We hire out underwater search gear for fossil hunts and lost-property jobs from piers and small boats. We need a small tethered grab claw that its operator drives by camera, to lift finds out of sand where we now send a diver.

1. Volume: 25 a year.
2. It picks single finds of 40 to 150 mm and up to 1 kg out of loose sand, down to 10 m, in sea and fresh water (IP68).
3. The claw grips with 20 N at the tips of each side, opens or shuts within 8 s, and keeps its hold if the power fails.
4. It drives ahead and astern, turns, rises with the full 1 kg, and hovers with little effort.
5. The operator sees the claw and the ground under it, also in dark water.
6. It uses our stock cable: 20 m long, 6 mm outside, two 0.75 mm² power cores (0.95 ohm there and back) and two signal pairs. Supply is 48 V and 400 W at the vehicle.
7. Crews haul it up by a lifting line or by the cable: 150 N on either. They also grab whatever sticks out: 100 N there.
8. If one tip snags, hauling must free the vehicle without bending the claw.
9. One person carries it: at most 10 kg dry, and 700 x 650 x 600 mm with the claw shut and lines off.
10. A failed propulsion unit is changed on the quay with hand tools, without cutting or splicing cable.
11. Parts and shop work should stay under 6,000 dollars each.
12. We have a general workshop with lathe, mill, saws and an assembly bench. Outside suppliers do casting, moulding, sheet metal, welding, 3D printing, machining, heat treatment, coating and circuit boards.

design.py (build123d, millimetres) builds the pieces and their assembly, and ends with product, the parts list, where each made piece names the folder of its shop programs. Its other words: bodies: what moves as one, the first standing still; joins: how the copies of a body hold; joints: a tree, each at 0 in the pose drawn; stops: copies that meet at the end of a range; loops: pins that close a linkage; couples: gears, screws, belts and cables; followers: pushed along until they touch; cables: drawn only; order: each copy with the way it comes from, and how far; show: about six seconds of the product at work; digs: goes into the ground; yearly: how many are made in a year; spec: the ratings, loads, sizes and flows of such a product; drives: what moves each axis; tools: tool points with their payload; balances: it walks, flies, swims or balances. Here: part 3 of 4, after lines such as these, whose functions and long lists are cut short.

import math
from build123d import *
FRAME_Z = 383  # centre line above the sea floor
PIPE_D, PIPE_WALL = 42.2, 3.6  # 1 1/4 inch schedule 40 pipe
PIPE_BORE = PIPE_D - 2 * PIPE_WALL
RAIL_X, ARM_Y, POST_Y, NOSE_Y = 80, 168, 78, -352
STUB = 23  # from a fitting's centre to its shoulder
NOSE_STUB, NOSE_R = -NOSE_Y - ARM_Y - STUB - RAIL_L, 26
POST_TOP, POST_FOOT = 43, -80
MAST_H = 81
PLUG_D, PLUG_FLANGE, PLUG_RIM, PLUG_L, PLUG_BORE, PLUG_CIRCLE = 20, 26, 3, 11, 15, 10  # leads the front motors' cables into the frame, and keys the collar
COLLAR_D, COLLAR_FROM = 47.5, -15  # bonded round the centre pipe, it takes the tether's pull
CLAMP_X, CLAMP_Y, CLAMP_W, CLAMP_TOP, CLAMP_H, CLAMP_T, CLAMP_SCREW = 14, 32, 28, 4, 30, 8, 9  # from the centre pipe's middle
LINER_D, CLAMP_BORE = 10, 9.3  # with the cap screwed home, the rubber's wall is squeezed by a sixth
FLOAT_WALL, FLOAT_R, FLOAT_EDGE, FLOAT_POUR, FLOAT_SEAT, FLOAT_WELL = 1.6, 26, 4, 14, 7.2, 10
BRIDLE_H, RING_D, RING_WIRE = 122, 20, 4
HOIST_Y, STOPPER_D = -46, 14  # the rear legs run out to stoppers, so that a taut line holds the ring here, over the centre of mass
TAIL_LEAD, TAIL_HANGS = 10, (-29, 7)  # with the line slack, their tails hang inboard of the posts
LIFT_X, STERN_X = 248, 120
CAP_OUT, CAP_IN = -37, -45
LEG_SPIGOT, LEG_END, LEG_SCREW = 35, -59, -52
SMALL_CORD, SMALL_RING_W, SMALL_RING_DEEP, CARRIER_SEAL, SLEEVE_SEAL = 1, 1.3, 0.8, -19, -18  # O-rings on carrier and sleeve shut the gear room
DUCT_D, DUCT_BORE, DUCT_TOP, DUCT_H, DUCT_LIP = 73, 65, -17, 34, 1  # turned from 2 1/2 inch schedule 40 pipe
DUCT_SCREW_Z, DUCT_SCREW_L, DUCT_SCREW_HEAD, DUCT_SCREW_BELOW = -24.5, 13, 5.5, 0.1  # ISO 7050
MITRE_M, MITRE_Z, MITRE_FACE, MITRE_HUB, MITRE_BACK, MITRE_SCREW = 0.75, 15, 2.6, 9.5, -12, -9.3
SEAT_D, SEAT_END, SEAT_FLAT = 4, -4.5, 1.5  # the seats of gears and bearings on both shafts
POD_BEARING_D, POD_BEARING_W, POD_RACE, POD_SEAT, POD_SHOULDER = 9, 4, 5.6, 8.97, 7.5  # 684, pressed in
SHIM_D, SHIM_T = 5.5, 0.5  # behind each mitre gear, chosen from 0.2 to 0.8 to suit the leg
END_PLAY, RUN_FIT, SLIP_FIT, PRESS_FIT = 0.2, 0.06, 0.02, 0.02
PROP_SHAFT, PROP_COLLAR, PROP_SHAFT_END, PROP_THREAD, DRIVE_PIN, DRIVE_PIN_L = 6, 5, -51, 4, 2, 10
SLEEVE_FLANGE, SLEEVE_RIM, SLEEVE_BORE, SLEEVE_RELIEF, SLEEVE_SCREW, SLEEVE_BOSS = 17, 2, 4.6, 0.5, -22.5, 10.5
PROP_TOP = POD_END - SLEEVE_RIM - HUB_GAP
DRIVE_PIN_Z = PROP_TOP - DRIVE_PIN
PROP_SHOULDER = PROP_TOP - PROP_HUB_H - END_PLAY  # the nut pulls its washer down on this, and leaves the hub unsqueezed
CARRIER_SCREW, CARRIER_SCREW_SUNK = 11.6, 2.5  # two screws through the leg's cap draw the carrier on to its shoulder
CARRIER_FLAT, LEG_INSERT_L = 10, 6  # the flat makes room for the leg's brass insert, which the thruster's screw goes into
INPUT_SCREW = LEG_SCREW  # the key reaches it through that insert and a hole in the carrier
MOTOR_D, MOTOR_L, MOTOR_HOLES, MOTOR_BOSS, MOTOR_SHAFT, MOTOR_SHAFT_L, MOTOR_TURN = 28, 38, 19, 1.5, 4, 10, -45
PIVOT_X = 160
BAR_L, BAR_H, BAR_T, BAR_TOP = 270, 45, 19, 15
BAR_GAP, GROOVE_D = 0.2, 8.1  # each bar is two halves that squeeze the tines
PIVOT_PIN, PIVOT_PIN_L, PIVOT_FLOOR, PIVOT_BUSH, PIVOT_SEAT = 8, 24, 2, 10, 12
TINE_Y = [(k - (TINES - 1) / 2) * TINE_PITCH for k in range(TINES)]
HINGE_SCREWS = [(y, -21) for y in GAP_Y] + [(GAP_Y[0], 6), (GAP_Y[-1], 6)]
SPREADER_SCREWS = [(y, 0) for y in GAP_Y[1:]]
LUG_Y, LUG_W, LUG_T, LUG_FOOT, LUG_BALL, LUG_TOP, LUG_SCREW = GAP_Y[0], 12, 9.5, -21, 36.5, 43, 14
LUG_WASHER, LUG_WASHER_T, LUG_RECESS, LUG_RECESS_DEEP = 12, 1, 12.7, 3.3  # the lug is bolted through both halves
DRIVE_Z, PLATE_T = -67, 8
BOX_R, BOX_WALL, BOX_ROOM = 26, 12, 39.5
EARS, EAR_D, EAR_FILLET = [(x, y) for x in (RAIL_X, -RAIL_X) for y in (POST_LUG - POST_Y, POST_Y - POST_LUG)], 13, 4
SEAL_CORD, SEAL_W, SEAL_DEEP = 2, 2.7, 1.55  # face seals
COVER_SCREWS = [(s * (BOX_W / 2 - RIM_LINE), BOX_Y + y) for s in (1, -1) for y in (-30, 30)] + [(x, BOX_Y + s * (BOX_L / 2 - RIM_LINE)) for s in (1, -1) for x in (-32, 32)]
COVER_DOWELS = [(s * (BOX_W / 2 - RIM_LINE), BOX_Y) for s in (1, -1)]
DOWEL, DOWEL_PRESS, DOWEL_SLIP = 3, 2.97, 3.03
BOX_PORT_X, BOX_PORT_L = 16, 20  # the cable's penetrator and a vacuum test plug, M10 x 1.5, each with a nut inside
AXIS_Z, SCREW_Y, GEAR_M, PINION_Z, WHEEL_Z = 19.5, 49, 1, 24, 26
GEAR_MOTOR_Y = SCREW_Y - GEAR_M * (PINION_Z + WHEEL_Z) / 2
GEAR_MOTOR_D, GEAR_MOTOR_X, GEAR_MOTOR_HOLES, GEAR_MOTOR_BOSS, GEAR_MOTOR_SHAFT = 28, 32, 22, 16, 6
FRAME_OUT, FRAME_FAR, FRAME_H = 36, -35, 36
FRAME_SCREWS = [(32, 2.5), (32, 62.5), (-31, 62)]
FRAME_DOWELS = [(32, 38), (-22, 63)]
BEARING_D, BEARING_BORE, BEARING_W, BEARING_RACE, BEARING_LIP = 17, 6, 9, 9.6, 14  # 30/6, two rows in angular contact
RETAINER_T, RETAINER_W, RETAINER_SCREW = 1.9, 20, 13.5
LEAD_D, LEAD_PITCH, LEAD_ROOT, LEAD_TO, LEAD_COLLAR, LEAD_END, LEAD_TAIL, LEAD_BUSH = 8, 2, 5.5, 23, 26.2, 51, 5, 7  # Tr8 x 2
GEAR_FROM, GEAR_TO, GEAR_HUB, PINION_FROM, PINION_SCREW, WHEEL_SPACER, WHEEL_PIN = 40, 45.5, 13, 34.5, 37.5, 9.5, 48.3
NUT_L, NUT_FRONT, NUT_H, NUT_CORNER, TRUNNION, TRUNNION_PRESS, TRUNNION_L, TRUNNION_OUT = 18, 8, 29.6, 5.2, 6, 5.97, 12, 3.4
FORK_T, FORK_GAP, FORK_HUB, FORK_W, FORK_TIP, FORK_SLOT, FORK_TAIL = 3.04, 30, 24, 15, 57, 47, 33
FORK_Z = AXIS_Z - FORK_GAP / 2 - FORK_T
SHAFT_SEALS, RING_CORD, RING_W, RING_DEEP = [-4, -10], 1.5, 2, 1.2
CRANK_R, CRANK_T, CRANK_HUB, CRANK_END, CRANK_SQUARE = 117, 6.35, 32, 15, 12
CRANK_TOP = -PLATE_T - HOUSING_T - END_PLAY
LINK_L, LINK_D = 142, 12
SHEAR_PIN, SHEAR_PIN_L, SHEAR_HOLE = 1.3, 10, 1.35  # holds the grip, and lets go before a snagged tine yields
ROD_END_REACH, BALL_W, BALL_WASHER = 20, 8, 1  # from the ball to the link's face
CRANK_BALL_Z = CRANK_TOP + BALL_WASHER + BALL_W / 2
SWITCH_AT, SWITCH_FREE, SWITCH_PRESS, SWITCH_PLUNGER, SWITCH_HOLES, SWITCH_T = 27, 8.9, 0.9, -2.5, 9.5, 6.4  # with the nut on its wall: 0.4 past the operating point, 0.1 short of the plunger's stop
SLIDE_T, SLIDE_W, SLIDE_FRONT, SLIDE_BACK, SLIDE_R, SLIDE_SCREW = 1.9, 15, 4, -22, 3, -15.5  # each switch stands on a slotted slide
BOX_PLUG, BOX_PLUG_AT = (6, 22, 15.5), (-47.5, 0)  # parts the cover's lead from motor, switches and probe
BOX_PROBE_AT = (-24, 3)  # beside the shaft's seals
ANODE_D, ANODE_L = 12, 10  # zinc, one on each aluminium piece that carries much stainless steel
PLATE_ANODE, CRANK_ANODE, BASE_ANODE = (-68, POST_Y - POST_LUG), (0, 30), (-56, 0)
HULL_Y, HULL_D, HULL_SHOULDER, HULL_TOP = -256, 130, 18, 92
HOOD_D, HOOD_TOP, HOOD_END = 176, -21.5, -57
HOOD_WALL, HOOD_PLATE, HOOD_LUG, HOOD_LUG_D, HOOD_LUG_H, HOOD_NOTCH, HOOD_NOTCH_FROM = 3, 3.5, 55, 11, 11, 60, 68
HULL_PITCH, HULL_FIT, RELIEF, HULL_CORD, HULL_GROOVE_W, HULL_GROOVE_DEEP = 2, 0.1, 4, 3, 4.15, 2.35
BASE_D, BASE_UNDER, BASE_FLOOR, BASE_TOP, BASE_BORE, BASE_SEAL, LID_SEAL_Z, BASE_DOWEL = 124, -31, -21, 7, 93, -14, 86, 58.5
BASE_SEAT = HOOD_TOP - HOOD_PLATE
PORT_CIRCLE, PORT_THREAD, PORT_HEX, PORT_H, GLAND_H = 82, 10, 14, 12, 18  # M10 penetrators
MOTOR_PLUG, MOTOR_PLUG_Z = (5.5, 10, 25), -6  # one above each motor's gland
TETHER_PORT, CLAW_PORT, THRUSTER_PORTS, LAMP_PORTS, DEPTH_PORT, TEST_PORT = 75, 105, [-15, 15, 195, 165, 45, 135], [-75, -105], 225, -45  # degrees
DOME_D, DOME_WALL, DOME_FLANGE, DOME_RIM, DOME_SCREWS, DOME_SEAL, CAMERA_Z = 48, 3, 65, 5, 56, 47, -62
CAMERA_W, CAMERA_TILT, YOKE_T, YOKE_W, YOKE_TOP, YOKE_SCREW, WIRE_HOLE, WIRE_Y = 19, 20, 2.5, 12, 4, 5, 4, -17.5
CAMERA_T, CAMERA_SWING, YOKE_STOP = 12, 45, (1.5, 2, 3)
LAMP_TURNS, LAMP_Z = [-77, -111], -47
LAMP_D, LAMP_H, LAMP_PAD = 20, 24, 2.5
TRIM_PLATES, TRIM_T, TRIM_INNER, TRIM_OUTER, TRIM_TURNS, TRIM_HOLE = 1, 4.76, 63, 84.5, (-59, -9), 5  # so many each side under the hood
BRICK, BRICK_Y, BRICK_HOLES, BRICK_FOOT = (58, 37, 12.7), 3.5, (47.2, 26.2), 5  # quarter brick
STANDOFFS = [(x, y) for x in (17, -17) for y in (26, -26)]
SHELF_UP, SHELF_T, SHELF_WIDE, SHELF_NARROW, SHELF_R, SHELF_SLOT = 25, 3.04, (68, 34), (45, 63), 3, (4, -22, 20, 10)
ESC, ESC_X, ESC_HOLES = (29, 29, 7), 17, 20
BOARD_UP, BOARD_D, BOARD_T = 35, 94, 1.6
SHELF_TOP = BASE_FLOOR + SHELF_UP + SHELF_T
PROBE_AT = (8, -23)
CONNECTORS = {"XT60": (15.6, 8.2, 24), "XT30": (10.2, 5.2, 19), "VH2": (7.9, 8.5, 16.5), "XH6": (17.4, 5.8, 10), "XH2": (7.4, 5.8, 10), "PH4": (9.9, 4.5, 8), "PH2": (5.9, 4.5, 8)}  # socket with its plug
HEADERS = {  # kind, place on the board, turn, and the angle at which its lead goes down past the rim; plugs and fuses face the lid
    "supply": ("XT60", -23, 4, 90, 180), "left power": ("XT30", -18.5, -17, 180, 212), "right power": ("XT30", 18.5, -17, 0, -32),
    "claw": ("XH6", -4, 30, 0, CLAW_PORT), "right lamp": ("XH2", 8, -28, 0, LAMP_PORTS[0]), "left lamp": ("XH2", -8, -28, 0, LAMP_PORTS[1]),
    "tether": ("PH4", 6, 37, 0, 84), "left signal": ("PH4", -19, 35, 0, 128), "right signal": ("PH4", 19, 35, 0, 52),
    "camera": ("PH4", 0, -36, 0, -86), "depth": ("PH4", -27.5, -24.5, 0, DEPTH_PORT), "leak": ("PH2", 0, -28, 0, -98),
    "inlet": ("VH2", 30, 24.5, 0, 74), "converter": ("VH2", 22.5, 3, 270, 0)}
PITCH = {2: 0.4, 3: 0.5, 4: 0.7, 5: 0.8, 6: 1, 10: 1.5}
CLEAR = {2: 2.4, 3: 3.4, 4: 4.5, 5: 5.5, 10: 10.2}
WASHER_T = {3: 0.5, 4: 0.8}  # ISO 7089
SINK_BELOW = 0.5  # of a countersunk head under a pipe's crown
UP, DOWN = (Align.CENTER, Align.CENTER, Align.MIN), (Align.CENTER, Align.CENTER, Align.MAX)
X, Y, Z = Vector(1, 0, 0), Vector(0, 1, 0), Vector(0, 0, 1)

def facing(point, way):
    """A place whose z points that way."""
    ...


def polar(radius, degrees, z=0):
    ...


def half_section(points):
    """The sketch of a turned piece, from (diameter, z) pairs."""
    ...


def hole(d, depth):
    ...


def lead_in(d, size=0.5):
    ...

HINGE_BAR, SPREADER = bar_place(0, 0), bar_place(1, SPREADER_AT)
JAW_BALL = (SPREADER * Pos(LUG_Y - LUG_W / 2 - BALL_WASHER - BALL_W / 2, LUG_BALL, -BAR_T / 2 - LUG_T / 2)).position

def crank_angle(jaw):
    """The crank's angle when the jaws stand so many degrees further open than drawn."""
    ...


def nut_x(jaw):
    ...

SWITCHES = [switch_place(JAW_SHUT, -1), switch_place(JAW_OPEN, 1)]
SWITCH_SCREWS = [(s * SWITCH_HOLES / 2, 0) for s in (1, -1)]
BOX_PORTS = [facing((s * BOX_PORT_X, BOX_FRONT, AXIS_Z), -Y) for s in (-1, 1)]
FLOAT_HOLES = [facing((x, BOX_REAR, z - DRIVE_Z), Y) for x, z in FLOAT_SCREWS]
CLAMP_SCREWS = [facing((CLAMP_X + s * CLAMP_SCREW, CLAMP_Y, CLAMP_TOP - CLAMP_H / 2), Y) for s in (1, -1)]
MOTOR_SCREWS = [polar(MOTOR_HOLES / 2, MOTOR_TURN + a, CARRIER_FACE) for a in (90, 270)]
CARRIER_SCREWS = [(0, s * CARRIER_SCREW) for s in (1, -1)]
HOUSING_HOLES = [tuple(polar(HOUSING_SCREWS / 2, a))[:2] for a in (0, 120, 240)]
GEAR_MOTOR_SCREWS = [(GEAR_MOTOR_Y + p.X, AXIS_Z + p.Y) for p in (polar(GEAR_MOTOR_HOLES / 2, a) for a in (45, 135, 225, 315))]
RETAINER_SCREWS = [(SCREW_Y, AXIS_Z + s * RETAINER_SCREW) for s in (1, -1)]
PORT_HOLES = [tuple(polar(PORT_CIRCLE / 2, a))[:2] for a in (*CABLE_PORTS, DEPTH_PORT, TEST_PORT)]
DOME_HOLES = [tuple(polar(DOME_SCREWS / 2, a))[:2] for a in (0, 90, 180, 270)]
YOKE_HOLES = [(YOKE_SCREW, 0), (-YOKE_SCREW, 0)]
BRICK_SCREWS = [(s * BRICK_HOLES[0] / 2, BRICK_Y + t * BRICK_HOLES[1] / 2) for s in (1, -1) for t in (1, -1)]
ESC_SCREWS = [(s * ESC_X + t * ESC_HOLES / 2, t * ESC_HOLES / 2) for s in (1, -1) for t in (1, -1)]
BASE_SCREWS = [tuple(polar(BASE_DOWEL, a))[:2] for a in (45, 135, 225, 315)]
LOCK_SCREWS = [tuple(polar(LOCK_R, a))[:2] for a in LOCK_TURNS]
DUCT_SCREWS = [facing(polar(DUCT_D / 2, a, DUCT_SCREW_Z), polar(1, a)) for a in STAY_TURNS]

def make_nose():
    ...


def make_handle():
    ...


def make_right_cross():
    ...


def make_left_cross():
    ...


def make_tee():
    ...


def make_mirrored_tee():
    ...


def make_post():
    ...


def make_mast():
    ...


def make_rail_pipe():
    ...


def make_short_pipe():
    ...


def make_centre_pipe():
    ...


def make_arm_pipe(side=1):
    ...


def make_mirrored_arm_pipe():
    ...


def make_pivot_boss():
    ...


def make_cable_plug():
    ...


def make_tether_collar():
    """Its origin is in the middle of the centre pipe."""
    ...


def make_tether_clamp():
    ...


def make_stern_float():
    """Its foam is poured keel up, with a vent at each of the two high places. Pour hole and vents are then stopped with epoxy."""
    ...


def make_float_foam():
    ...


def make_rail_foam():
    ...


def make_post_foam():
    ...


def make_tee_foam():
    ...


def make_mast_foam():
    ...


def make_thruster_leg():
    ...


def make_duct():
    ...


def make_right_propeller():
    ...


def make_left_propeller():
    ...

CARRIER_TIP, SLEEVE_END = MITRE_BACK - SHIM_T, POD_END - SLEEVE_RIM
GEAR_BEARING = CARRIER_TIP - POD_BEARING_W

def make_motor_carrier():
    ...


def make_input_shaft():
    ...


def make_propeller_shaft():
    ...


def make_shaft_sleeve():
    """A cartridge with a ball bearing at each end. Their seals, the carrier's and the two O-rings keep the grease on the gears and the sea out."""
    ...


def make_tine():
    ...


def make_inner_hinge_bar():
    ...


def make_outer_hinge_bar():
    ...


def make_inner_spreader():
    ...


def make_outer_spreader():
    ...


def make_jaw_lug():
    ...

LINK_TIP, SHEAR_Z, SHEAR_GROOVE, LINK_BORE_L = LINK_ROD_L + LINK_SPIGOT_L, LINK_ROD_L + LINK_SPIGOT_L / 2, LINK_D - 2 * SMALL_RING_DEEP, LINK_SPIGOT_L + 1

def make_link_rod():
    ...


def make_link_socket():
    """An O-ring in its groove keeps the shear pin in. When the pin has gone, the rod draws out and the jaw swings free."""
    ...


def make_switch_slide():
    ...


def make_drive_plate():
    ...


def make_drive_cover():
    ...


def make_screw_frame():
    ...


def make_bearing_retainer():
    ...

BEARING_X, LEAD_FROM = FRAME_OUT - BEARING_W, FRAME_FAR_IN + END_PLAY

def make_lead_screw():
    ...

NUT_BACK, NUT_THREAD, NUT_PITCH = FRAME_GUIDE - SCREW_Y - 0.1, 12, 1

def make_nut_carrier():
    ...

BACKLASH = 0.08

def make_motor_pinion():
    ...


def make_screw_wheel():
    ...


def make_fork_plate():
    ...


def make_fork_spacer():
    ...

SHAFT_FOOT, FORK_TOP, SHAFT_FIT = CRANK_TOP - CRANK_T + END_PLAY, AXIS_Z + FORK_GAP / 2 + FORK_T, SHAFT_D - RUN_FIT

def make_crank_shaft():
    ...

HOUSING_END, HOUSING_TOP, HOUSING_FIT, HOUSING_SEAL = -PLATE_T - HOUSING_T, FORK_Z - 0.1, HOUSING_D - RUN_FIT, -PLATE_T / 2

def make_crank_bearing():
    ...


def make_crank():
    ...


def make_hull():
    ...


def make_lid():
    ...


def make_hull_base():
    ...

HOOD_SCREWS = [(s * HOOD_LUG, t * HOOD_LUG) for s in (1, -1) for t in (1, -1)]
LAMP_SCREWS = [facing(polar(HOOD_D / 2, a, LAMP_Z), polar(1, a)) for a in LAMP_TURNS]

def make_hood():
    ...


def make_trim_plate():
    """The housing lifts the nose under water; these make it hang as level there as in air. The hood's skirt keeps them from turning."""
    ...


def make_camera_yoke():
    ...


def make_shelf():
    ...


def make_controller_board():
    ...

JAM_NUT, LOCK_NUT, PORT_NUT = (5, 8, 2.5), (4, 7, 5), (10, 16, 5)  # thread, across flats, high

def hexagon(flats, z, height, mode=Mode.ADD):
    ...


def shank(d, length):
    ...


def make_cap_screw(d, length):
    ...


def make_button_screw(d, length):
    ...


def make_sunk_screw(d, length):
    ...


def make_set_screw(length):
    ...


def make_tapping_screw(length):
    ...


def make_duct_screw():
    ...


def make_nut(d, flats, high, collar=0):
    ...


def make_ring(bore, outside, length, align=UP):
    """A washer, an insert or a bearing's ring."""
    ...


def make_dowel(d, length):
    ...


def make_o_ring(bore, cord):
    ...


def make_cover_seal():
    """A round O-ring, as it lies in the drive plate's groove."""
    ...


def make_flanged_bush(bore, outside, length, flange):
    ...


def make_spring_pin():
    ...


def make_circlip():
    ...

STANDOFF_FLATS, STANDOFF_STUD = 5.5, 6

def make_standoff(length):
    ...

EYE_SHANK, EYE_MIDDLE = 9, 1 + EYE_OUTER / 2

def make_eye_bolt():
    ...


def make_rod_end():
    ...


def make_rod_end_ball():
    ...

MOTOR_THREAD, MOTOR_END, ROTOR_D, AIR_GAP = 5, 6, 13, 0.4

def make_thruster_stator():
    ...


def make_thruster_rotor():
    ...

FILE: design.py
def make_mitre_gear():
    """Straight bevel teeth at 45 degrees. The cone's apex is the origin, and a gap lies on +x."""
    cone = MITRE_M * MITRE_Z / math.sqrt(2)  # the cone distance, and the pitch radius on the back cone
    base, root, tip, toe = cone * math.cos(math.radians(20)), cone - 1.25 * MITRE_M, cone + MITRE_M, 1 - MITRE_FACE / cone
    involute = lambda r: math.tan(math.acos(base / r)) - math.acos(base / r)
    on_cone = lambda r, scale=1: (scale * r * math.sqrt(2), scale * (r - 2 * cone) / math.sqrt(2))
    pitch_line = Plane((0, 0, 0), x_dir=Y, z_dir=(1, 0, -1))

    def flank(r, side, distance):
        angle = side * math.sqrt(2) * ((math.pi * MITRE_M / 2 + BACKLASH) / (2 * cone) - involute(cone) + involute(max(r, base)))
        point = pitch_line.to_local_coords(polar(on_cone(r)[0] / 2, math.degrees(angle), on_cone(r)[1]))
        return point.X * distance / point.Z, point.Y * distance / point.Z

    with BuildPart(mode=Mode.PRIVATE) as gap:
        for distance in (cone / 2, cone + 0.5):
            with BuildSketch(pitch_line.offset(distance)):
                with BuildLine():
                    for side in (1, -1):
                        ThreePointArc(*[flank(r, side, distance) for r in (base, cone, tip + 0.1)])
                    Polyline(flank(base, 1, distance), flank(root, 1, distance), flank(root, -1, distance), flank(base, -1, distance))
                    Line(flank(tip + 0.1, 1, distance), flank(tip + 0.1, -1, distance))
                make_face()
        loft(ruled=True)
    with BuildPart() as gear:
        revolve(half_section([(SEAT_D, MITRE_BACK), (MITRE_HUB, MITRE_BACK), on_cone(MITRE_HUB / math.sqrt(2)), on_cone(tip), on_cone(tip, toe), on_cone(root - 0.2, toe), (SEAT_D, on_cone(root - 0.2, toe)[1])]))
        with PolarLocations(0, MITRE_Z):
            add(gap.part, mode=Mode.SUBTRACT)
        with Locations(facing((MITRE_HUB / 2, 0, MITRE_SCREW), X)):
            hole(3, MITRE_HUB / 2)
    return gear.part


def make_lead_screw_nut():
    with BuildPart() as nut:
        Cylinder(NUT_THREAD / 2, NUT_L)
        chamfer(nut.edges().filter_by(GeomType.CIRCLE), 0.4)
        Cylinder(LEAD_D / 2, NUT_L, mode=Mode.SUBTRACT)
        with Locations((0, 0, NUT_L / 2)):  # driver slot
            Box(NUT_THREAD, 1.6, 1.5, align=DOWN, mode=Mode.SUBTRACT)
    return nut.part


GEARBOX_L, GEAR_MOTOR_L, GEAR_MOTOR_OUT, GEAR_MOTOR_FLAT, GEAR_MOTOR_TAGS = 27, 65, 16, 2.5, 18


def make_claw_motor():
    with BuildPart() as motor:
        Cylinder(GEAR_MOTOR_D / 2, GEARBOX_L, align=DOWN)
        chamfer(motor.edges().filter_by(GeomType.CIRCLE), 0.4)
        Cylinder(GEAR_MOTOR_D / 2 - 0.15, GEAR_MOTOR_L, align=DOWN, mode=Mode.ADD)
        fillet(motor.edges().group_by(Axis.Z)[0], 0.8)
        Cylinder(GEAR_MOTOR_BOSS / 2, 2, align=UP)
        with Locations((0, 0, -GEAR_MOTOR_L)):
            Cylinder(4.4, 2, align=DOWN)  # rear bearing
            with GridLocations(GEAR_MOTOR_TAGS, 0, 2, 1):
                Box(0.5, 2.5, 6, align=DOWN)  # terminals
        with PolarLocations(GEAR_MOTOR_HOLES / 2, 4, 45):
            hole(3, MOTOR_THREAD)
        Cylinder(GEAR_MOTOR_SHAFT / 2 + 0.1, 2 * MOTOR_THREAD, mode=Mode.SUBTRACT)
    return motor.part


def make_claw_motor_shaft():
    with BuildPart() as shaft:
        with Locations((0, 0, GEAR_MOTOR_OUT)):
            Cylinder((GEAR_MOTOR_SHAFT - SLIP_FIT) / 2, GEAR_MOTOR_OUT + MOTOR_THREAD, align=DOWN)
        chamfer(shaft.edges().group_by(Axis.Z)[-1], 0.4)
        with Locations((GEAR_MOTOR_FLAT, 0, 4)):
            Box(GEAR_MOTOR_SHAFT, GEAR_MOTOR_SHAFT, GEAR_MOTOR_OUT, align=(Align.MIN, Align.CENTER, Align.MIN), mode=Mode.SUBTRACT)
    return shaft.part


SWITCH_L, SWITCH_H, SWITCH_BELOW, SWITCH_TAGS, SWITCH_TAG_L = 19.8, 10.2, 2.9, [-8, 0.8, 8], 6.4


def make_limit_switch():
    with BuildPart() as case:
        with Locations((0, SWITCH_H / 2 - SWITCH_BELOW, 0)):
            Box(SWITCH_L, SWITCH_H, SWITCH_T, align=UP)
        chamfer(case.edges().filter_by(Axis.Z), 0.4)
        with GridLocations(SWITCH_HOLES, 0, 2, 1):
            Cylinder(2.35 / 2, SWITCH_T, align=UP, mode=Mode.SUBTRACT)
        with Locations(facing((SWITCH_PLUNGER, SWITCH_H - SWITCH_BELOW, SWITCH_T / 2), Y)):
            hole(2.1, 2.3)
        with Locations(*[(x, -SWITCH_BELOW - SWITCH_TAG_L / 2, SWITCH_T / 2) for x in SWITCH_TAGS]):
            Box(0.5, SWITCH_TAG_L, 3.2)
    return case.part


def make_switch_plunger():
    with BuildPart() as plunger:
        with Locations(facing((SWITCH_PLUNGER, SWITCH_FREE, SWITCH_T / 2), Y)):
            Cylinder(1, 2.8, align=DOWN)
        fillet(plunger.edges().group_by(Axis.Y)[-1], 0.4)
    return plunger.part


PORT_L = BASE_FLOOR - BASE_UNDER
TETHER_D, CLAW_CABLE, MOTOR_CABLE, LAMP_CABLE, SIGNAL_LEAD, WIRE, LINE_D = 6, 5, 4, 3, 2, 1.5, 3


def make_penetrator(cable=0, high=PORT_H, length=PORT_L):
    """An M10 bolt, bored for a cable or blind as a plug or sensor."""
    with BuildPart() as port:
        hexagon(PORT_HEX, 0, high / 2)
        revolve(half_section([*shank(PORT_THREAD, length), (PORT_THREAD, 0), (PORT_HEX - 2, 0), (PORT_HEX - 2, high - 1), (PORT_HEX - 4, high), (0, high)]))
        if cable:
            Cylinder(cable / 2 + 0.1, 2 * max(high, length), mode=Mode.SUBTRACT)
    return port.part

def make_dome():
    drop = CAMERA_Z - BASE_UNDER
    with BuildPart() as dome:
        Cylinder(DOME_FLANGE / 2, DOME_RIM, align=DOWN)
        for r, mode in ((DOME_D / 2, Mode.ADD), (DOME_D / 2 - DOME_WALL, Mode.SUBTRACT)):
            with BuildSketch(Plane.XZ):
                with BuildLine():
                    Polyline((0, drop - r), (0, 0), (r, 0), (r, drop))
                    RadiusArc((r, drop), (0, drop - r), r)
                make_face()
            revolve(mode=mode)
        with Locations(*DOME_HOLES):
            hole(CLEAR[3], DOME_RIM)
    return dome.part


LENS_D, LENS_L, CAMERA_THREAD, WAVE_WASHER = 14, 10, 3.5, 0.5


def make_camera():
    with BuildPart() as camera:
        Box(CAMERA_W, CAMERA_W, CAMERA_T)
        fillet(camera.edges().filter_by(Axis.Z), 1.5)
        Cylinder(LENS_D / 2, CAMERA_T / 2 + LENS_L, align=DOWN)
        with Locations(facing(-Z * (CAMERA_T / 2 + LENS_L), -Z)):
            lead_in(LENS_D - 4, 1)
        with Locations(*[facing(X * s * CAMERA_W / 2, X * s) for s in (1, -1)]):
            hole(2, CAMERA_THREAD)
    return camera.part


LAMP_ABOVE, LAMP_THREAD = 15, 6


def make_lamp():
    """It shines down; the origin is on its mounting pad, which looks along +x."""
    with BuildPart() as lamp:
        with Locations((-LAMP_PAD - LAMP_D / 2, 0, LAMP_ABOVE)):
            Cylinder(LAMP_D / 2, LAMP_H, align=DOWN)
        with Locations(facing((-LAMP_PAD - LAMP_D / 2, 0, LAMP_ABOVE - LAMP_H), -Z)):
            lead_in(LAMP_D - 5, 1)
        with Locations(facing((0, 0, 0), X)):
            Cylinder(3.5, LAMP_D / 2, align=DOWN)
            hole(4, LAMP_THREAD)
    return lamp.part


BRICK_PINS, BRICK_PIN_H = (50.8, 7.6), 4


def make_converter():
    with BuildPart() as brick:
        Box(*BRICK, align=UP)
        with Locations((0, 0, BRICK_FOOT)):
            with GridLocations(BRICK_HOLES[0] + 2, BRICK_HOLES[1] + 2, 2, 2):
                Box(9, 9, BRICK[2], align=UP, mode=Mode.SUBTRACT)
            with GridLocations(*BRICK_HOLES, 2, 2):
                hole(CLEAR[3], BRICK_FOOT)
        with GridLocations(*BRICK_PINS, 2, 2):
            Cylinder(0.8, BRICK[2] + BRICK_PIN_H, align=UP)
    return brick.part


def make_speed_controller():
    with BuildPart() as esc:
        Box(*ESC, align=UP)
        fillet(esc.edges().filter_by(Axis.Z), 2)
        with GridLocations(ESC_HOLES, ESC_HOLES, 2, 2):
            Cylinder(3.2 / 2, ESC[2], align=UP, mode=Mode.SUBTRACT)
    return esc.part


PROBE = (10, 6, 3)


def make_block(size, cable=0):
    """A leak probe, or a socket with its plug pushed home, as one keyed block"""
    with BuildPart() as block:
        Box(*size, align=UP)
        chamfer(block.edges().filter_by(Axis.Z).group_by(Axis.X)[0], 1)
        if cable:
            Cylinder(cable / 2, size[2], align=UP, mode=Mode.SUBTRACT)
    return block.part


BOOT_D, BOOT_L, BOOT_TAIL = 12, 30, 25


def make_tether_boot():
    """It is moulded on the unbroken tether where its chafe sleeve ends, and guards it between the bridle's legs."""
    with BuildPart() as boot:
        Cylinder(BOOT_D / 2, BOOT_L)
        chamfer(boot.edges().filter_by(GeomType.CIRCLE), 2)
        with Locations((0, 0, BOOT_L / 2)):
            Cone(BOOT_D / 2 - 2, TETHER_D / 2 + 0.6, BOOT_TAIL, align=UP)
        Cylinder(TETHER_D / 2, 2 * (BOOT_L + BOOT_TAIL), mode=Mode.SUBTRACT)
    return boot.part


def make_stopper():
    with BuildPart() as ball:
        Sphere(STOPPER_D / 2)
        Cylinder(LINE_D / 2, STOPPER_D, mode=Mode.SUBTRACT)
    return ball.part


# ================================================================ Places
FRAME = Pos(0, 0, FRAME_Z)
ALONG_X, ALONG_Y, HALF_TURN = Rot(0, 90, 0), Rot(0, 0, 90), Rot(0, 0, 180)
SIDES = [FRAME, FRAME * HALF_TURN]  # right, and left as the right turned half round
RAILS = [FRAME * Pos(s * RAIL_X, y) * ALONG_Y for y in (STUB - POST_Y, NOSE_Y + NOSE_STUB) for s in (1, -1)]
COLLAR = FRAME * Pos(0, -ARM_Y)
POSTS = [FRAME * Pos(s * RAIL_X, t * POST_Y) * Rot(0, 0, 90 + 90 * t) for s in (1, -1) for t in (-1, 1)]
BOSSES = [side * Pos(PIVOT_X, t * ARM_Y) * Rot(90 * t, 0, 0) for side in SIDES for t in (-1, 1)]
EYES = [FRAME * Pos(s * RAIL_X, t * POST_Y, POST_TOP) * Rot(0, 0, 45 * s * t) for s in (1, -1) for t in (-1, 1)]
THRUSTERS = [FRAME * Pos(s * LIFT_X, t * ARM_Y) * Rot(0, 0, 90 - 90 * s) for s in (1, -1) for t in (-1, 1)] + [FRAME * Pos(s * STERN_X, ARM_Y, MAST_H) * Rot(90, 0, 90 - 90 * s) for s in (1, -1)]
THRUSTER_NAMES = ["front right", "rear right", "front left", "rear left", "stern right", "stern left"]
RIGHT_HANDED, LEFT_HANDED = [0, 3, 4], [1, 2, 5]
INPUTS = [place * ALONG_X for place in THRUSTERS]
JAWS = [side * Pos(PIVOT_X, 0, 0) for side in SIDES]
HINGES, SPREADERS = [jaw * HINGE_BAR for jaw in JAWS], [jaw * SPREADER for jaw in JAWS]
INNER_HALF, OUTER_HALF = Pos(0, 0, -BAR_GAP / 2), Pos(0, 0, BAR_GAP / 2) * Rot(0, 180, 0)
DRIVE = FRAME * Pos(0, 0, DRIVE_Z)
CRANK = DRIVE * Rot(0, 0, crank_angle(0))
LEAD = DRIVE * Pos(0, SCREW_Y, AXIS_Z) * ALONG_X
NUT = DRIVE * Pos(nut_x(0), SCREW_Y, AXIS_Z)
GEAR_MOTOR = DRIVE * Pos(0, GEAR_MOTOR_Y, AXIS_Z) * ALONG_X * HALF_TURN
BOX_PENETRATOR, BOX_TEST_PLUG = (DRIVE * place for place in BOX_PORTS)
BALLS = [ball for s, jaw in zip((-1, 1), JAWS) for ball in (CRANK * Pos(0, s * CRANK_R, CRANK_BALL_Z), jaw * facing(JAW_BALL, -Y))]  # at each link's crank end and jaw end
HULL = FRAME * Pos(0, HULL_Y)
PORTS = [HULL * facing((x, y, BASE_UNDER), -Z) for x, y in PORT_HOLES]
CAMERA = HULL * Pos(0, 0, CAMERA_Z) * Rot(CAMERA_TILT, 0, 0)
LAMPS = [HULL * Rot(0, 0, turn) * Pos(HOOD_D / 2 - HOOD_WALL, 0, LAMP_Z) for turn in LAMP_TURNS]
BOARD = HULL * Pos(0, 0, SHELF_TOP + BOARD_UP)
PLUGS = {name: BOARD * Pos(x, y, BOARD_T) * Rot(0, 0, turn) for name, (_, x, y, turn, _) in HEADERS.items()}
MOTOR_PLUGS = [HULL * Rot(0, 0, turn) * Pos(PORT_CIRCLE / 2, 0, MOTOR_PLUG_Z) for turn in THRUSTER_PORTS]
POD_BEARINGS = [place for pod, motor in zip(THRUSTERS, INPUTS) for place in (pod * Pos(0, 0, GEAR_BEARING), pod * Pos(0, 0, SLEEVE_END), motor * Pos(0, 0, GEAR_BEARING))]
ANODES = [DRIVE * facing((*PLATE_ANODE, -PLATE_T), -Z), CRANK * facing((*CRANK_ANODE, CRANK_TOP - CRANK_T), -Z), HULL * facing((*BASE_ANODE, BASE_UNDER), -Z)]
BOOT_AT, BOOT_WAY = Vector(0, -93, 89), Vector(0, 1, 1.7).normalized()


def at(place, *point):
    return (place * Pos(*point)).position if point else place.position


def way(place, direction=Z):
    return at(place, direction) - place.position


def rod_end_place(ball, other):
    """The stud points at the link's other ball, and the eye lies as square to its bolt as it can."""
    back = (ball.position - other.position).normalized()
    return Location(Plane(ball.position, x_dir=way(ball).cross(back), z_dir=back))


ROD_ENDS = [rod_end_place(BALLS[k], BALLS[k ^ 1]) for k in range(4)]
LINKS = [place * Pos(0, 0, ROD_END_REACH - LINK_L) for place in ROD_ENDS[::2]]


# The bridle. The front legs are spliced to their eyes; the rear legs are longer, and run through theirs to stoppers.
# A slack line lets the ring lie back over the middle. A taut one draws the stoppers up to the eyes and swings the ring to HOISTED, and the vehicle hangs level.
EYE_AT = [at(eye, 0, 0, EYE_MIDDLE) for eye in EYES]
RING_TOP, RING_FOOT = (at(FRAME, 0, 0, BRIDLE_H + s * (RING_D - RING_WIRE) / 2) for s in (1, -1))
FRONT_LEG = (RING_FOOT - EYE_AT[0]).length
HOISTED = Vector(0, HOIST_Y, EYE_AT[0].Z + math.sqrt(FRONT_LEG ** 2 - RAIL_X ** 2 - (POST_Y + HOIST_Y) ** 2))
REAR_LEG = (HOISTED - EYE_AT[1]).length
BEND = 3.2  # of a rope or cable, in diameters


def rear_leg(eye):
    """Its corners, from the ring through the eye and down to the stopper, with the line slack."""
    side = math.copysign(1, eye.X)
    across, over = Vector(-side, 1).normalized() * TAIL_LEAD, eye + Vector(side * TAIL_HANGS[0], TAIL_HANGS[1])
    corners = [RING_FOOT, eye - across, eye + across, over]
    to_rail = FilletPolyline(*corners, over - Z * POST_TOP, radius=BEND * LINE_D, mode=Mode.PRIVATE).length
    return [*corners, over - Z * (POST_TOP + REAR_LEG - to_rail + STOPPER_D / 2)]


REAR_LEGS = [rear_leg(eye) for eye in EYE_AT[1::2]]


def plugs_of(kind):
    return [PLUGS[name] for name in HEADERS if HEADERS[name][0] == kind]


if __name__ == "__main__":
    rail, short, arm, mirrored_arm, post, boss = make_rail_pipe(), make_short_pipe(), make_arm_pipe(), make_mirrored_arm_pipe(), make_post(), make_pivot_boss()
    leg, duct, carrier, sleeve, input_shaft, propeller_shaft = make_thruster_leg(), make_duct(), make_motor_carrier(), make_shaft_sleeve(), make_input_shaft(), make_propeller_shaft()
    right_propeller, left_propeller, stator, rotor, mitre_gear = make_right_propeller(), make_left_propeller(), make_thruster_stator(), make_thruster_rotor(), make_mitre_gear()
    tine, inner_hinge, outer_hinge, inner_spreader, outer_spreader = make_tine(), make_inner_hinge_bar(), make_outer_hinge_bar(), make_inner_spreader(), make_outer_spreader()
    lug, link, fork, rod_end, ball, switch, plunger = make_jaw_lug(), make_link_rod(), make_fork_plate(), make_rod_end(), make_rod_end_ball(), make_limit_switch(), make_switch_plunger()
    m2x6, m2x8, m3x6, m3x8, m3x10, m3x20, m3x40, m4x12, m4x16, m4x20, m5x12, m5x16, m5x20 = (make_cap_screw(*size) for size in ((2, 6), (2, 8), (3, 6), (3, 8), (3, 10), (3, 20), (3, 40), (4, 12), (4, 16), (4, 20), (5, 12), (5, 16), (5, 20)))
    spring_pin, trim_plate, stopper, motor_plug, anode = make_spring_pin(), make_trim_plate(), make_stopper(), make_block(MOTOR_PLUG, MOTOR_CABLE), make_ring(CLEAR[4], ANODE_D, ANODE_L)
    inner_ring, outer_ring, shim = make_ring(SEAT_D, POD_RACE, POD_BEARING_W), make_ring(POD_RACE + 0.1, POD_BEARING_D, POD_BEARING_W), make_ring(SEAT_D + 0.05, SHIM_D, SHIM_T)
    button_m3x6, button_m3x8, button_m4x8, button_m4x10, button_m4x16, button_m4x25 = (make_button_screw(*size) for size in ((3, 6), (3, 8), (4, 8), (4, 10), (4, 16), (4, 25)))
    sunk_m3x10, sunk_m3x12, sunk_m4x10 = make_sunk_screw(3, 10), make_sunk_screw(3, 12), make_sunk_screw(4, 10)
    set_m3x3, set_m3x4, duct_screw, bar_screw = make_set_screw(3), make_set_screw(4), make_duct_screw(), make_tapping_screw(16)
    insert_m4x8, insert_m5x10, washer, lug_washer = make_ring(4, 5, 8, DOWN), make_ring(5, 6, 10, DOWN), make_ring(5.3, 10, BALL_WASHER), make_ring(4.3, LUG_WASHER, LUG_WASHER_T)
    pivot_pin, drive_pin, trunnion, short_dowel, long_dowel = make_dowel(PIVOT_PIN, PIVOT_PIN_L), make_dowel(DRIVE_PIN, DRIVE_PIN_L), make_dowel(TRUNNION, TRUNNION_L), make_dowel(DOWEL, 8), make_dowel(DOWEL, 12)
    pivot_bush, eye_bolt, jam_nut, lock_nut, shaft_seal = make_flanged_bush(PIVOT_PIN + RUN_FIT, PIVOT_BUSH, 10, 15), make_eye_bolt(), make_nut(*JAM_NUT), make_nut(*LOCK_NUT, collar=1.8), make_o_ring(13.5, RING_CORD)
    lower_standoff, upper_standoff, esc, lamp, wave_washer = make_standoff(SHELF_UP), make_standoff(BOARD_UP), make_speed_controller(), make_lamp(), make_ring(2.2, 5, WAVE_WASHER)
    thruster_port, lamp_port, blind_port = make_penetrator(MOTOR_CABLE, GLAND_H), make_penetrator(LAMP_CABLE), make_penetrator()
    rail_foam, post_foam, tee_foam, link_socket, slide, probe = make_rail_foam(), make_post_foam(), make_tee_foam(), make_link_socket(), make_switch_slide(), make_block(PROBE)
    port_nut, leg_insert, m3_washer, m4_washer = make_nut(*PORT_NUT), make_ring(4, 5, LEG_INSERT_L, DOWN), make_ring(3.2, 7, WASHER_T[3]), make_ring(4.3, 9, WASHER_T[4])
    pod_seal, pin_keeper, shear_pin = make_o_ring(11, SMALL_CORD), make_o_ring(10, SMALL_CORD), make_dowel(SHEAR_PIN, SHEAR_PIN_L)
    sockets = {kind: make_block(size) for kind, size in CONNECTORS.items()}
    assembly = Compound(children=[
        FRAME * Pos(0, NOSE_Y) * make_nose(),  # Nose-1
        FRAME * Pos(0, NOSE_Y) * make_handle(),  # Handle-1
        FRAME * Pos(RAIL_X, -ARM_Y) * make_right_cross(),  # Right cross-1
        FRAME * Pos(-RAIL_X, -ARM_Y) * make_left_cross(),  # Left cross-1
        FRAME * Pos(RAIL_X, ARM_Y) * make_tee(),  # Tee-1
        FRAME * Pos(-RAIL_X, ARM_Y) * make_mirrored_tee(),  # Mirrored tee-1
        *[place * post for place in POSTS],  # Post
        FRAME * Pos(0, ARM_Y) * make_mast(),  # Mast-1
        *[place * rail for place in RAILS],  # Rail pipe
        *[FRAME * Pos(s * RAIL_X, y) * ALONG_Y * short for s in (1, -1) for y in (STUB - ARM_Y, POST_Y + STUB)],  # Short pipe
        FRAME * Pos(STUB - RAIL_X, -ARM_Y) * make_centre_pipe(),  # Centre pipe-1
        COLLAR * Pos(0, 0, -COLLAR_D / 2 - PLUG_RIM) * make_cable_plug(),  # Cable plug-1
        COLLAR * make_tether_collar(),  # Tether collar-1
        *[COLLAR * place * insert_m4x8 for place in CLAMP_SCREWS],  # Clamp insert
        COLLAR * Pos(CLAMP_X, CLAMP_Y, CLAMP_TOP) * make_ring(TETHER_D, LINER_D, CLAMP_H, DOWN),  # Clamp liner-1
        COLLAR * make_tether_clamp(),  # Tether clamp-1
        *[COLLAR * place * Pos(0, 0, CLAMP_T) * button_m4x16 for place in CLAMP_SCREWS],  # Clamp screw
        *[place * rail_foam for place in RAILS],  # Rail foam
        *[place * post_foam for place in POSTS],  # Post foam
        *[FRAME * Pos(s * RAIL_X, ARM_Y) * Rot(0, 90 - 90 * s, 0) * tee_foam for s in (1, -1)],  # Tee foam
        FRAME * Pos(0, ARM_Y) * make_mast_foam(),  # Mast foam-1
        FRAME * make_stern_float(),  # Stern float-1
        FRAME * make_float_foam(),  # Float foam-1
        *[DRIVE * place * Pos(0, 0, FLOAT_SEAT) * m4_washer for place in FLOAT_HOLES],  # Float washer
        *[DRIVE * place * Pos(0, 0, FLOAT_SEAT + WASHER_T[4]) * m4x16 for place in FLOAT_HOLES],  # Float screw
        *[side * Pos(RAIL_X + STUB, -ARM_Y) * arm for side in SIDES],  # Arm pipe
        *[side * Pos(RAIL_X + STUB, ARM_Y) * mirrored_arm for side in SIDES],  # Mirrored arm pipe
        *[place * boss for place in BOSSES],  # Pivot boss
        *[place * Pos(0, 0, PIPE_BORE / 2 + PIVOT_FLOOR) * pivot_pin for place in BOSSES],  # Pivot pin
        *[place * insert_m5x10 for place in EYES],  # Eye insert
        *[place * eye_bolt for place in EYES],  # Eye bolt
        *[DRIVE * facing((x, y, 0), -Z) * insert_m5x10 for x, y in EARS],  # Ear insert
        *[HULL * facing((x, y, HOOD_TOP), -Z) * insert_m4x8 for x, y in HOOD_SCREWS],  # Hood insert
        FRAME * facing((0, 0, BRIDLE_H), Y) * make_o_ring(RING_D - 2 * RING_WIRE, RING_WIRE),  # Bridle ring-1
        *[Pos(corners[-1]) * stopper for corners in REAR_LEGS],  # Rope stopper
        FRAME * facing(BOOT_AT, BOOT_WAY) * make_tether_boot(),  # Tether boot-1

        *[place * leg for place in THRUSTERS],  # Thruster leg
        *[place * Pos(0, 0, DUCT_TOP) * duct for place in THRUSTERS],  # Duct
        *[place * screw * Pos(0, 0, -DUCT_SCREW_BELOW) * duct_screw for place in THRUSTERS for screw in DUCT_SCREWS],  # Duct screw
        *[place * facing((LEG_SCREW, 0, SINK_BELOW - PIPE_D / 2), -Z) * sunk_m4x10 for place in THRUSTERS],  # Thruster screw
        *[place * facing((LEG_SCREW, 0, 0.2 - LEG_SPIGOT / 2), -Z) * leg_insert for place in THRUSTERS],  # Leg insert
        *[place * carrier for place in INPUTS],  # Motor carrier
        *[place * Pos(x, y, CAP_OUT - CARRIER_SCREW_SUNK) * bar_screw for place in INPUTS for x, y in CARRIER_SCREWS],  # Carrier screw
        *[place * Pos(0, 0, CARRIER_SEAL) * pod_seal for place in INPUTS],  # Carrier seal
        *[place * Pos(0, 0, LEG_END) * Rot(0, 0, MOTOR_TURN) * stator for place in INPUTS],  # Thruster stator
        *[place * Pos(0, 0, LEG_END) * rotor for place in INPUTS],  # Thruster rotor
        *[place * Pos(point) * m3x20 for place in INPUTS for point in MOTOR_SCREWS],  # Motor screw
        *[place * input_shaft for place in INPUTS],  # Input shaft
        *[place * facing((SEAT_FLAT + 3, 0, INPUT_SCREW), X) * set_m3x3 for place in INPUTS],  # Coupling set screw
        *[place * mitre_gear for place in INPUTS],  # Motor gear
        *[place * mitre_gear for place in THRUSTERS],  # Propeller gear
        *[place * facing((SEAT_FLAT + 3, 0, MITRE_SCREW), X) * set_m3x3 for place in INPUTS + THRUSTERS],  # Gear set screw
        *[place * propeller_shaft for place in THRUSTERS],  # Propeller shaft
        *[place * sleeve for place in THRUSTERS],  # Shaft sleeve
        *[place * Pos(0, 0, SLEEVE_SEAL) * pod_seal for place in THRUSTERS],  # Sleeve seal
        *[place * inner_ring for place in POD_BEARINGS],  # Pod bearing inner ring
        *[place * outer_ring for place in POD_BEARINGS],  # Pod bearing outer ring
        *[place * Pos(0, 0, CARRIER_TIP) * shim for place in INPUTS + THRUSTERS],  # Mesh shim
        *[place * facing((SLEEVE_BOSS, 0, SLEEVE_SCREW), X) * button_m3x8 for place in THRUSTERS],  # Sleeve screw
        *[place * facing((-DRIVE_PIN_L / 2, 0, DRIVE_PIN_Z), X) * drive_pin for place in THRUSTERS],  # Drive pin
        *[THRUSTERS[k] * Pos(0, 0, PROP_TOP) * right_propeller for k in RIGHT_HANDED],  # Right propeller
        *[THRUSTERS[k] * Pos(0, 0, PROP_TOP) * left_propeller for k in LEFT_HANDED],  # Left propeller
        *[place * facing((0, 0, PROP_SHOULDER), -Z) * m4_washer for place in THRUSTERS],  # Propeller washer
        *[place * facing((0, 0, PROP_SHOULDER - WASHER_T[4]), -Z) * lock_nut for place in THRUSTERS],  # Propeller nut

        *[jaw * Pos(0, y) * tine for jaw in JAWS for y in TINE_Y],  # Tine
        *[bar * facing(X * y, X) * spring_pin for bar in SPREADERS for y in TINE_Y],  # Tine pin
        *[bar * INNER_HALF * inner_hinge for bar in HINGES],  # Inner hinge bar
        *[bar * OUTER_HALF * outer_hinge for bar in HINGES],  # Outer hinge bar
        *[bar * INNER_HALF * inner_spreader for bar in SPREADERS],  # Inner spreader
        *[bar * OUTER_HALF * outer_spreader for bar in SPREADERS],  # Outer spreader
        *[bar * facing((x, y, -BAR_T / 2), -Z) * bar_screw for bar in HINGES for x, y in HINGE_SCREWS],  # Hinge bar screw
        *[bar * facing((x, y, -BAR_T / 2), -Z) * bar_screw for bar in SPREADERS for x, y in SPREADER_SCREWS],  # Spreader screw
        *[bar * facing(X * s * BAR_L / 2, X * s) * pivot_bush for bar in HINGES for s in (-1, 1)],  # Pivot bush
        *[bar * Pos(LUG_Y, 0, -BAR_T / 2) * lug for bar in SPREADERS],  # Jaw lug
        *[bar * Pos(LUG_Y, s * LUG_SCREW, BAR_T / 2 - LUG_RECESS_DEEP) * lug_washer for bar in SPREADERS for s in (1, -1)],  # Lug washer
        *[bar * Pos(LUG_Y, s * LUG_SCREW, BAR_T / 2 - LUG_RECESS_DEEP + LUG_WASHER_T) * button_m4x25 for bar in SPREADERS for s in (1, -1)],  # Lug screw
        *[place * link for place in LINKS],  # Link rod
        *[place * link_socket for place in LINKS],  # Link socket
        *[place * facing((-SHEAR_PIN_L / 2, 0, SHEAR_Z), X) * shear_pin for place in LINKS],  # Shear pin
        *[place * Pos(0, 0, SHEAR_Z) * pin_keeper for place in LINKS],  # Pin keeper
        *[place * rod_end for place in ROD_ENDS],  # Rod end
        *[place * ball for place in BALLS],  # Rod end ball
        *[place * Pos(0, 0, -ROD_END_REACH) * jam_nut for place in ROD_ENDS],  # Jam nut
        *[place * Pos(0, 0, -BALL_W / 2 - BALL_WASHER) * washer for place in BALLS],  # Ball washer
        *[place * Pos(0, 0, BALL_W / 2) * washer for place in BALLS],  # Head washer
        *[place * Pos(0, 0, BALL_W / 2 + BALL_WASHER) * m5x16 for place in BALLS[::2]],  # Crank pin screw
        *[place * Pos(0, 0, BALL_W / 2 + BALL_WASHER) * m5x20 for place in BALLS[1::2]],  # Lug pin screw

        DRIVE * make_drive_plate(),  # Drive plate-1
        DRIVE * make_drive_cover(),  # Drive cover-1
        DRIVE * Pos(0, 0, SEAL_CORD / 2 - SEAL_DEEP) * make_cover_seal(),  # Cover seal-1
        *[DRIVE * facing((x, y, -PLATE_T), -Z) * m4x20 for x, y in COVER_SCREWS],  # Cover screw
        *[DRIVE * Pos(x, y, -7.5) * long_dowel for x, y in COVER_DOWELS],  # Cover dowel
        *[DRIVE * facing((x, y, -PLATE_T), -Z) * washer for x, y in EARS],  # Ear washer
        *[DRIVE * facing((x, y, -PLATE_T - BALL_WASHER), -Z) * m5x16 for x, y in EARS],  # Ear screw
        BOX_PENETRATOR * make_penetrator(CLAW_CABLE, length=BOX_PORT_L),  # Box penetrator-1
        BOX_TEST_PLUG * make_penetrator(length=BOX_PORT_L),  # Box test plug-1
        *[DRIVE * place * facing(-Z * BOX_WALL, -Z) * port_nut for place in BOX_PORTS],  # Port nut
        DRIVE * Pos(*BOX_PROBE_AT) * probe,  # Leak probe-2
        DRIVE * Pos(*BOX_PLUG_AT) * make_block(BOX_PLUG),  # Cover plug-1
        DRIVE * make_screw_frame(),  # Screw frame-1
        *[DRIVE * Pos(x, y, FRAME_H) * m3x40 for x, y in FRAME_SCREWS],  # Frame screw
        *[DRIVE * Pos(x, y, -4) * short_dowel for x, y in FRAME_DOWELS],  # Frame dowel
        GEAR_MOTOR * Pos(0, 0, GEAR_MOTOR_X) * make_claw_motor(),  # Claw motor-1
        GEAR_MOTOR * Pos(0, 0, GEAR_MOTOR_X) * make_claw_motor_shaft(),  # Claw motor shaft-1
        *[DRIVE * facing((FRAME_OUT, y, z), X) * button_m3x8 for y, z in GEAR_MOTOR_SCREWS],  # Claw motor screw
        GEAR_MOTOR * make_motor_pinion(),  # Motor pinion-1
        GEAR_MOTOR * facing((GEAR_MOTOR_FLAT + 4, 0, PINION_SCREW), X) * set_m3x4,  # Pinion set screw-1
        LEAD * make_lead_screw(),  # Lead screw-1
        LEAD * make_screw_wheel(),  # Screw wheel-1
        LEAD * facing((0, 0, WHEEL_PIN), X) * spring_pin,  # Wheel pin-1

        LEAD * Pos(0, 0, BEARING_X) * make_ring(BEARING_BORE, BEARING_RACE, BEARING_W),  # Bearing inner ring-1
        LEAD * Pos(0, 0, BEARING_X) * make_ring(BEARING_RACE + 0.1, BEARING_D, BEARING_W),  # Bearing outer ring-1
        LEAD * Pos(0, 0, FRAME_OUT) * make_bearing_retainer(),  # Bearing retainer-1
        *[DRIVE * facing((FRAME_OUT + RETAINER_T, y, z), X) * button_m3x8 for y, z in RETAINER_SCREWS],  # Retainer screw
        LEAD * facing((0, 0, FRAME_FAR), -Z) * make_flanged_bush(LEAD_TAIL, LEAD_BUSH, 5, 11),  # Tail bush-1
        NUT * make_nut_carrier(),  # Nut carrier-1
        NUT * ALONG_X * make_lead_screw_nut(),  # Lead screw nut-1
        NUT * facing(Y * (NUT_THREAD / 2 + 4), Y) * set_m3x4,  # Nut set screw-1
        *[NUT * facing(Z * s * (NUT_H / 2 + TRUNNION_OUT - TRUNNION_L), Z * s) * trunnion for s in (-1, 1)],  # Trunnion
        DRIVE * make_crank_bearing(),  # Crank bearing-1
        DRIVE * Pos(0, 0, HOUSING_SEAL) * make_o_ring(21.5, RING_CORD),  # Bearing seal-1
        *[DRIVE * facing((x, y, HOUSING_END), -Z) * sunk_m3x12 for x, y in HOUSING_HOLES],  # Bearing screw
        CRANK * make_crank_shaft(),  # Crank shaft-1
        *[CRANK * Pos(0, 0, z) * shaft_seal for z in SHAFT_SEALS],  # Shaft seal
        *[CRANK * Pos(0, 0, z) * fork for z in (FORK_Z, FORK_TOP - FORK_T)],  # Fork plate
        CRANK * Pos(0, 0, FORK_Z + FORK_T) * make_fork_spacer(),  # Fork spacer-1
        CRANK * Pos(0, 0, FORK_TOP) * make_circlip(),  # Circlip-1
        CRANK * Pos(0, 0, CRANK_TOP - CRANK_T) * make_crank(),  # Crank-1
        CRANK * Pos(0, 0, CRANK_TOP - CRANK_T - 1) * make_ring(5.3, 15, 1),  # Crank washer-1
        CRANK * facing((0, 0, CRANK_TOP - CRANK_T - 1), -Z) * m5x12,  # Crank screw-1
        *[DRIVE * place * switch for place in SWITCHES],  # Limit switch
        *[DRIVE * place * plunger for place in SWITCHES],  # Switch plunger
        *[DRIVE * place * Pos(x, y, SWITCH_T) * m2x8 for place in SWITCHES for x, y in SWITCH_SCREWS],  # Switch screw
        *[DRIVE * place * Pos(0, 0, -SLIDE_T) * slide for place in SWITCHES],  # Switch slide
        *[DRIVE * place * Pos(0, SLIDE_SCREW) * m3_washer for place in SWITCHES],  # Slide washer
        *[DRIVE * place * Pos(0, SLIDE_SCREW, WASHER_T[3]) * button_m3x6 for place in SWITCHES],  # Slide screw
        *[place * anode for place in ANODES],  # Anode
        *[place * Pos(0, 0, ANODE_L) * m4x16 for place in ANODES],  # Anode screw

        HULL * make_hood(),  # Hood-1
        *[HULL * facing((x, y, BASE_SEAT), -Z) * button_m4x10 for x, y in HOOD_SCREWS[::2]],  # Hood screw
        *[HULL * Pos(0, 0, BASE_SEAT - k * TRIM_T) * turn * trim_plate for k in range(TRIM_PLATES) for turn in (Pos(0, 0, -TRIM_T), Rot(0, 180, 0))],  # Trim plate
        *[HULL * facing((x, y, BASE_SEAT - TRIM_PLATES * TRIM_T), -Z) * button_m4x16 for x, y in HOOD_SCREWS[1::2]],  # Trim screw
        *[place * lamp for place in LAMPS],  # Lamp
        *[HULL * place * button_m4x8 for place in LAMP_SCREWS],  # Lamp screw
        HULL * make_hull_base(),  # Hull base-1
        HULL * Pos(BASE_DOWEL, 0, BASE_UNDER + 1) * short_dowel,  # Base dowel-1
        *[HULL * Pos(x, y, HOOD_TOP) * sunk_m3x10 for x, y in BASE_SCREWS],  # Base screw
        *[HULL * facing((x, y, BASE_UNDER), -Z) * m4x12 for x, y in LOCK_SCREWS],  # Hull lock screw
        HULL * Pos(0, 0, BASE_SEAL) * make_o_ring(99, HULL_CORD),  # Base seal-1
        HULL * make_hull(),  # Hull-1
        HULL * make_lid(),  # Lid-1
        HULL * Pos(0, 0, LID_SEAL_Z) * make_o_ring(117, HULL_CORD),  # Lid seal-1
        PORTS[0] * make_penetrator(TETHER_D),  # Tether penetrator-1
        PORTS[1] * make_penetrator(CLAW_CABLE, GLAND_H),  # Claw penetrator-1
        *[place * thruster_port for place in PORTS[2:8]],  # Thruster penetrator
        *[place * lamp_port for place in PORTS[8:10]],  # Lamp penetrator
        PORTS[10] * blind_port,  # Depth sensor-1
        PORTS[11] * blind_port,  # Test plug-1
        HULL * Pos(0, 0, BASE_UNDER) * make_camera_yoke(),  # Camera yoke-1
        *[HULL * facing((x, y, BASE_UNDER - YOKE_TOP), -Z) * m3x8 for x, y in YOKE_HOLES],  # Yoke screw
        CAMERA * make_camera(),  # Camera-1
        *[CAMERA * facing(X * s * (CAMERA_W / 2 + YOKE_T), X * s) * wave_washer for s in (1, -1)],  # Wave washer
        *[CAMERA * facing(X * s * (CAMERA_W / 2 + YOKE_T + WAVE_WASHER), X * s) * m2x6 for s in (1, -1)],  # Camera screw
        HULL * Pos(0, 0, BASE_UNDER) * make_dome(),  # Dome-1
        HULL * Pos(0, 0, BASE_UNDER + SEAL_DEEP - SEAL_CORD / 2) * make_o_ring(DOME_SEAL - SEAL_CORD, SEAL_CORD),  # Dome seal-1
        *[HULL * facing((x, y, BASE_UNDER - DOME_RIM), -Z) * m3x10 for x, y in DOME_HOLES],  # Dome screw
        HULL * Pos(0, WIRE_Y, BASE_UNDER) * make_ring(SIGNAL_LEAD + 0.2, WIRE_HOLE, PORT_L),  # Lead bush-1
        HULL * Pos(0, BRICK_Y, BASE_FLOOR) * make_converter(),  # Converter-1
        *[HULL * Pos(x, y, BASE_FLOOR + BRICK_FOOT) * m3x10 for x, y in BRICK_SCREWS],  # Converter screw
        HULL * Pos(*PROBE_AT, BASE_FLOOR) * probe,  # Leak probe-1
        *[HULL * Pos(x, y, BASE_FLOOR) * lower_standoff for x, y in STANDOFFS],  # Lower standoff
        HULL * Pos(0, 0, SHELF_TOP - SHELF_T) * make_shelf(),  # Shelf-1
        *[HULL * Pos(s * ESC_X, 0, SHELF_TOP) * esc for s in (1, -1)],  # Speed controller
        *[HULL * Pos(x, y, SHELF_TOP + ESC[2]) * m3x10 for x, y in ESC_SCREWS],  # Controller screw
        *[place * motor_plug for place in MOTOR_PLUGS],  # Motor plug
        *[HULL * Pos(x, y, SHELF_TOP) * upper_standoff for x, y in STANDOFFS],  # Upper standoff
        BOARD * make_controller_board(),  # Controller board-1
        *[BOARD * Pos(x, y, BOARD_T) * m3x6 for x, y in STANDOFFS],  # Board screw
        *[place * sockets["XT60"] for place in plugs_of("XT60")],  # Supply connector
        *[place * sockets["VH2"] for place in plugs_of("VH2")],  # Inlet connector
        *[place * sockets["XT30"] for place in plugs_of("XT30")],  # Power connector
        *[place * sockets["XH6"] for place in plugs_of("XH6")],  # Claw connector
        *[place * sockets["XH2"] for place in plugs_of("XH2")],  # Lamp connector
        *[place * sockets["PH4"] for place in plugs_of("PH4")],  # Signal connector
        *[place * sockets["PH2"] for place in plugs_of("PH2")],  # Probe connector
    ])


# ================================================================ The product
def xyz(vector):
    return [round(v, 4) for v in Vector(vector)]


def copies(name, first, count=1):
    return [f"{name}-{k}" for k in range(first, first + count)]


def thread(male, d, start, end, pitch=None):
    return {"male": male, "d": d, "pitch": pitch or PITCH[d], "from": xyz(start), "to": xyz(end)}


def made(material, finish, *names, **more):
    return {name: {"folder": name.lower().replace(" ", "_"), "material": material, "finish": finish, **more} for name in names}


def stainless(kinds):
    return {name: {"bought": kind, "material": "stainless steel 316", "finish": "stainless steel"} for name, kind in kinds.items()}


def unit(kind, material, finish, grams, *threads):
    return {"bought": kind, "material": material, "finish": finish, "grams": grams, **({"threads": list(threads)} if threads else {})}


WHITE, PAINTED, YELLOW = "white plastic", "white paint", "#f2e21b paint"
THRUSTER_MOTOR = "flooded brushless inrunner motor 28 x 38, 12 V, 350 rpm/V, 3.7 A, 0.09 N m, potted windings, moulded-in water-blocked cable"
CLAW_MOTOR = "planetary gear motor 28 x 65, 27 to 1, 12 V, 0.7 A, 220 rpm, 0.2 N m"
LIMIT_SWITCH = "subminiature microswitch 20 x 10 x 6.4, pin plunger, solder tags, 5 A"
SCREW_BEARING = "double-row angular contact ball bearing 30/6-2RS, 6 x 17 x 9, C0 1.4 kN"
ROD_END = "rod end M5, male, right-hand, bore 5, stainless, PTFE lined"
PORT_THREADS, BOX_PORT_THREADS = (thread(True, PORT_THREAD, (0, 0, 0), (0, 0, -length)) for length in (PORT_L, BOX_PORT_L))
STANDOFF_STUD_THREAD = thread(True, 3, (0, 0, 0), (0, 0, -STANDOFF_STUD))
MITRE_THREAD = thread(False, 3, (MITRE_HUB / 2, 0, MITRE_SCREW), (SEAT_D / 2, 0, MITRE_SCREW))
PIECES = {
    **made("PA12", PAINTED, "Nose", "Handle", "Right cross", "Left cross", "Tee", "Mirrored tee", "Post", "Mast", "Pivot boss", "Hood"),
    **made("PA12", "black paint", "Thruster leg"),
    **made("PA12", YELLOW, "Right propeller", "Left propeller"),
    **made("PA12", WHITE, "Camera yoke"),
    **made("PVC", WHITE, "Rail pipe", "Short pipe", "Centre pipe", "Arm pipe", "Mirrored arm pipe", "Cable plug", "Duct"),
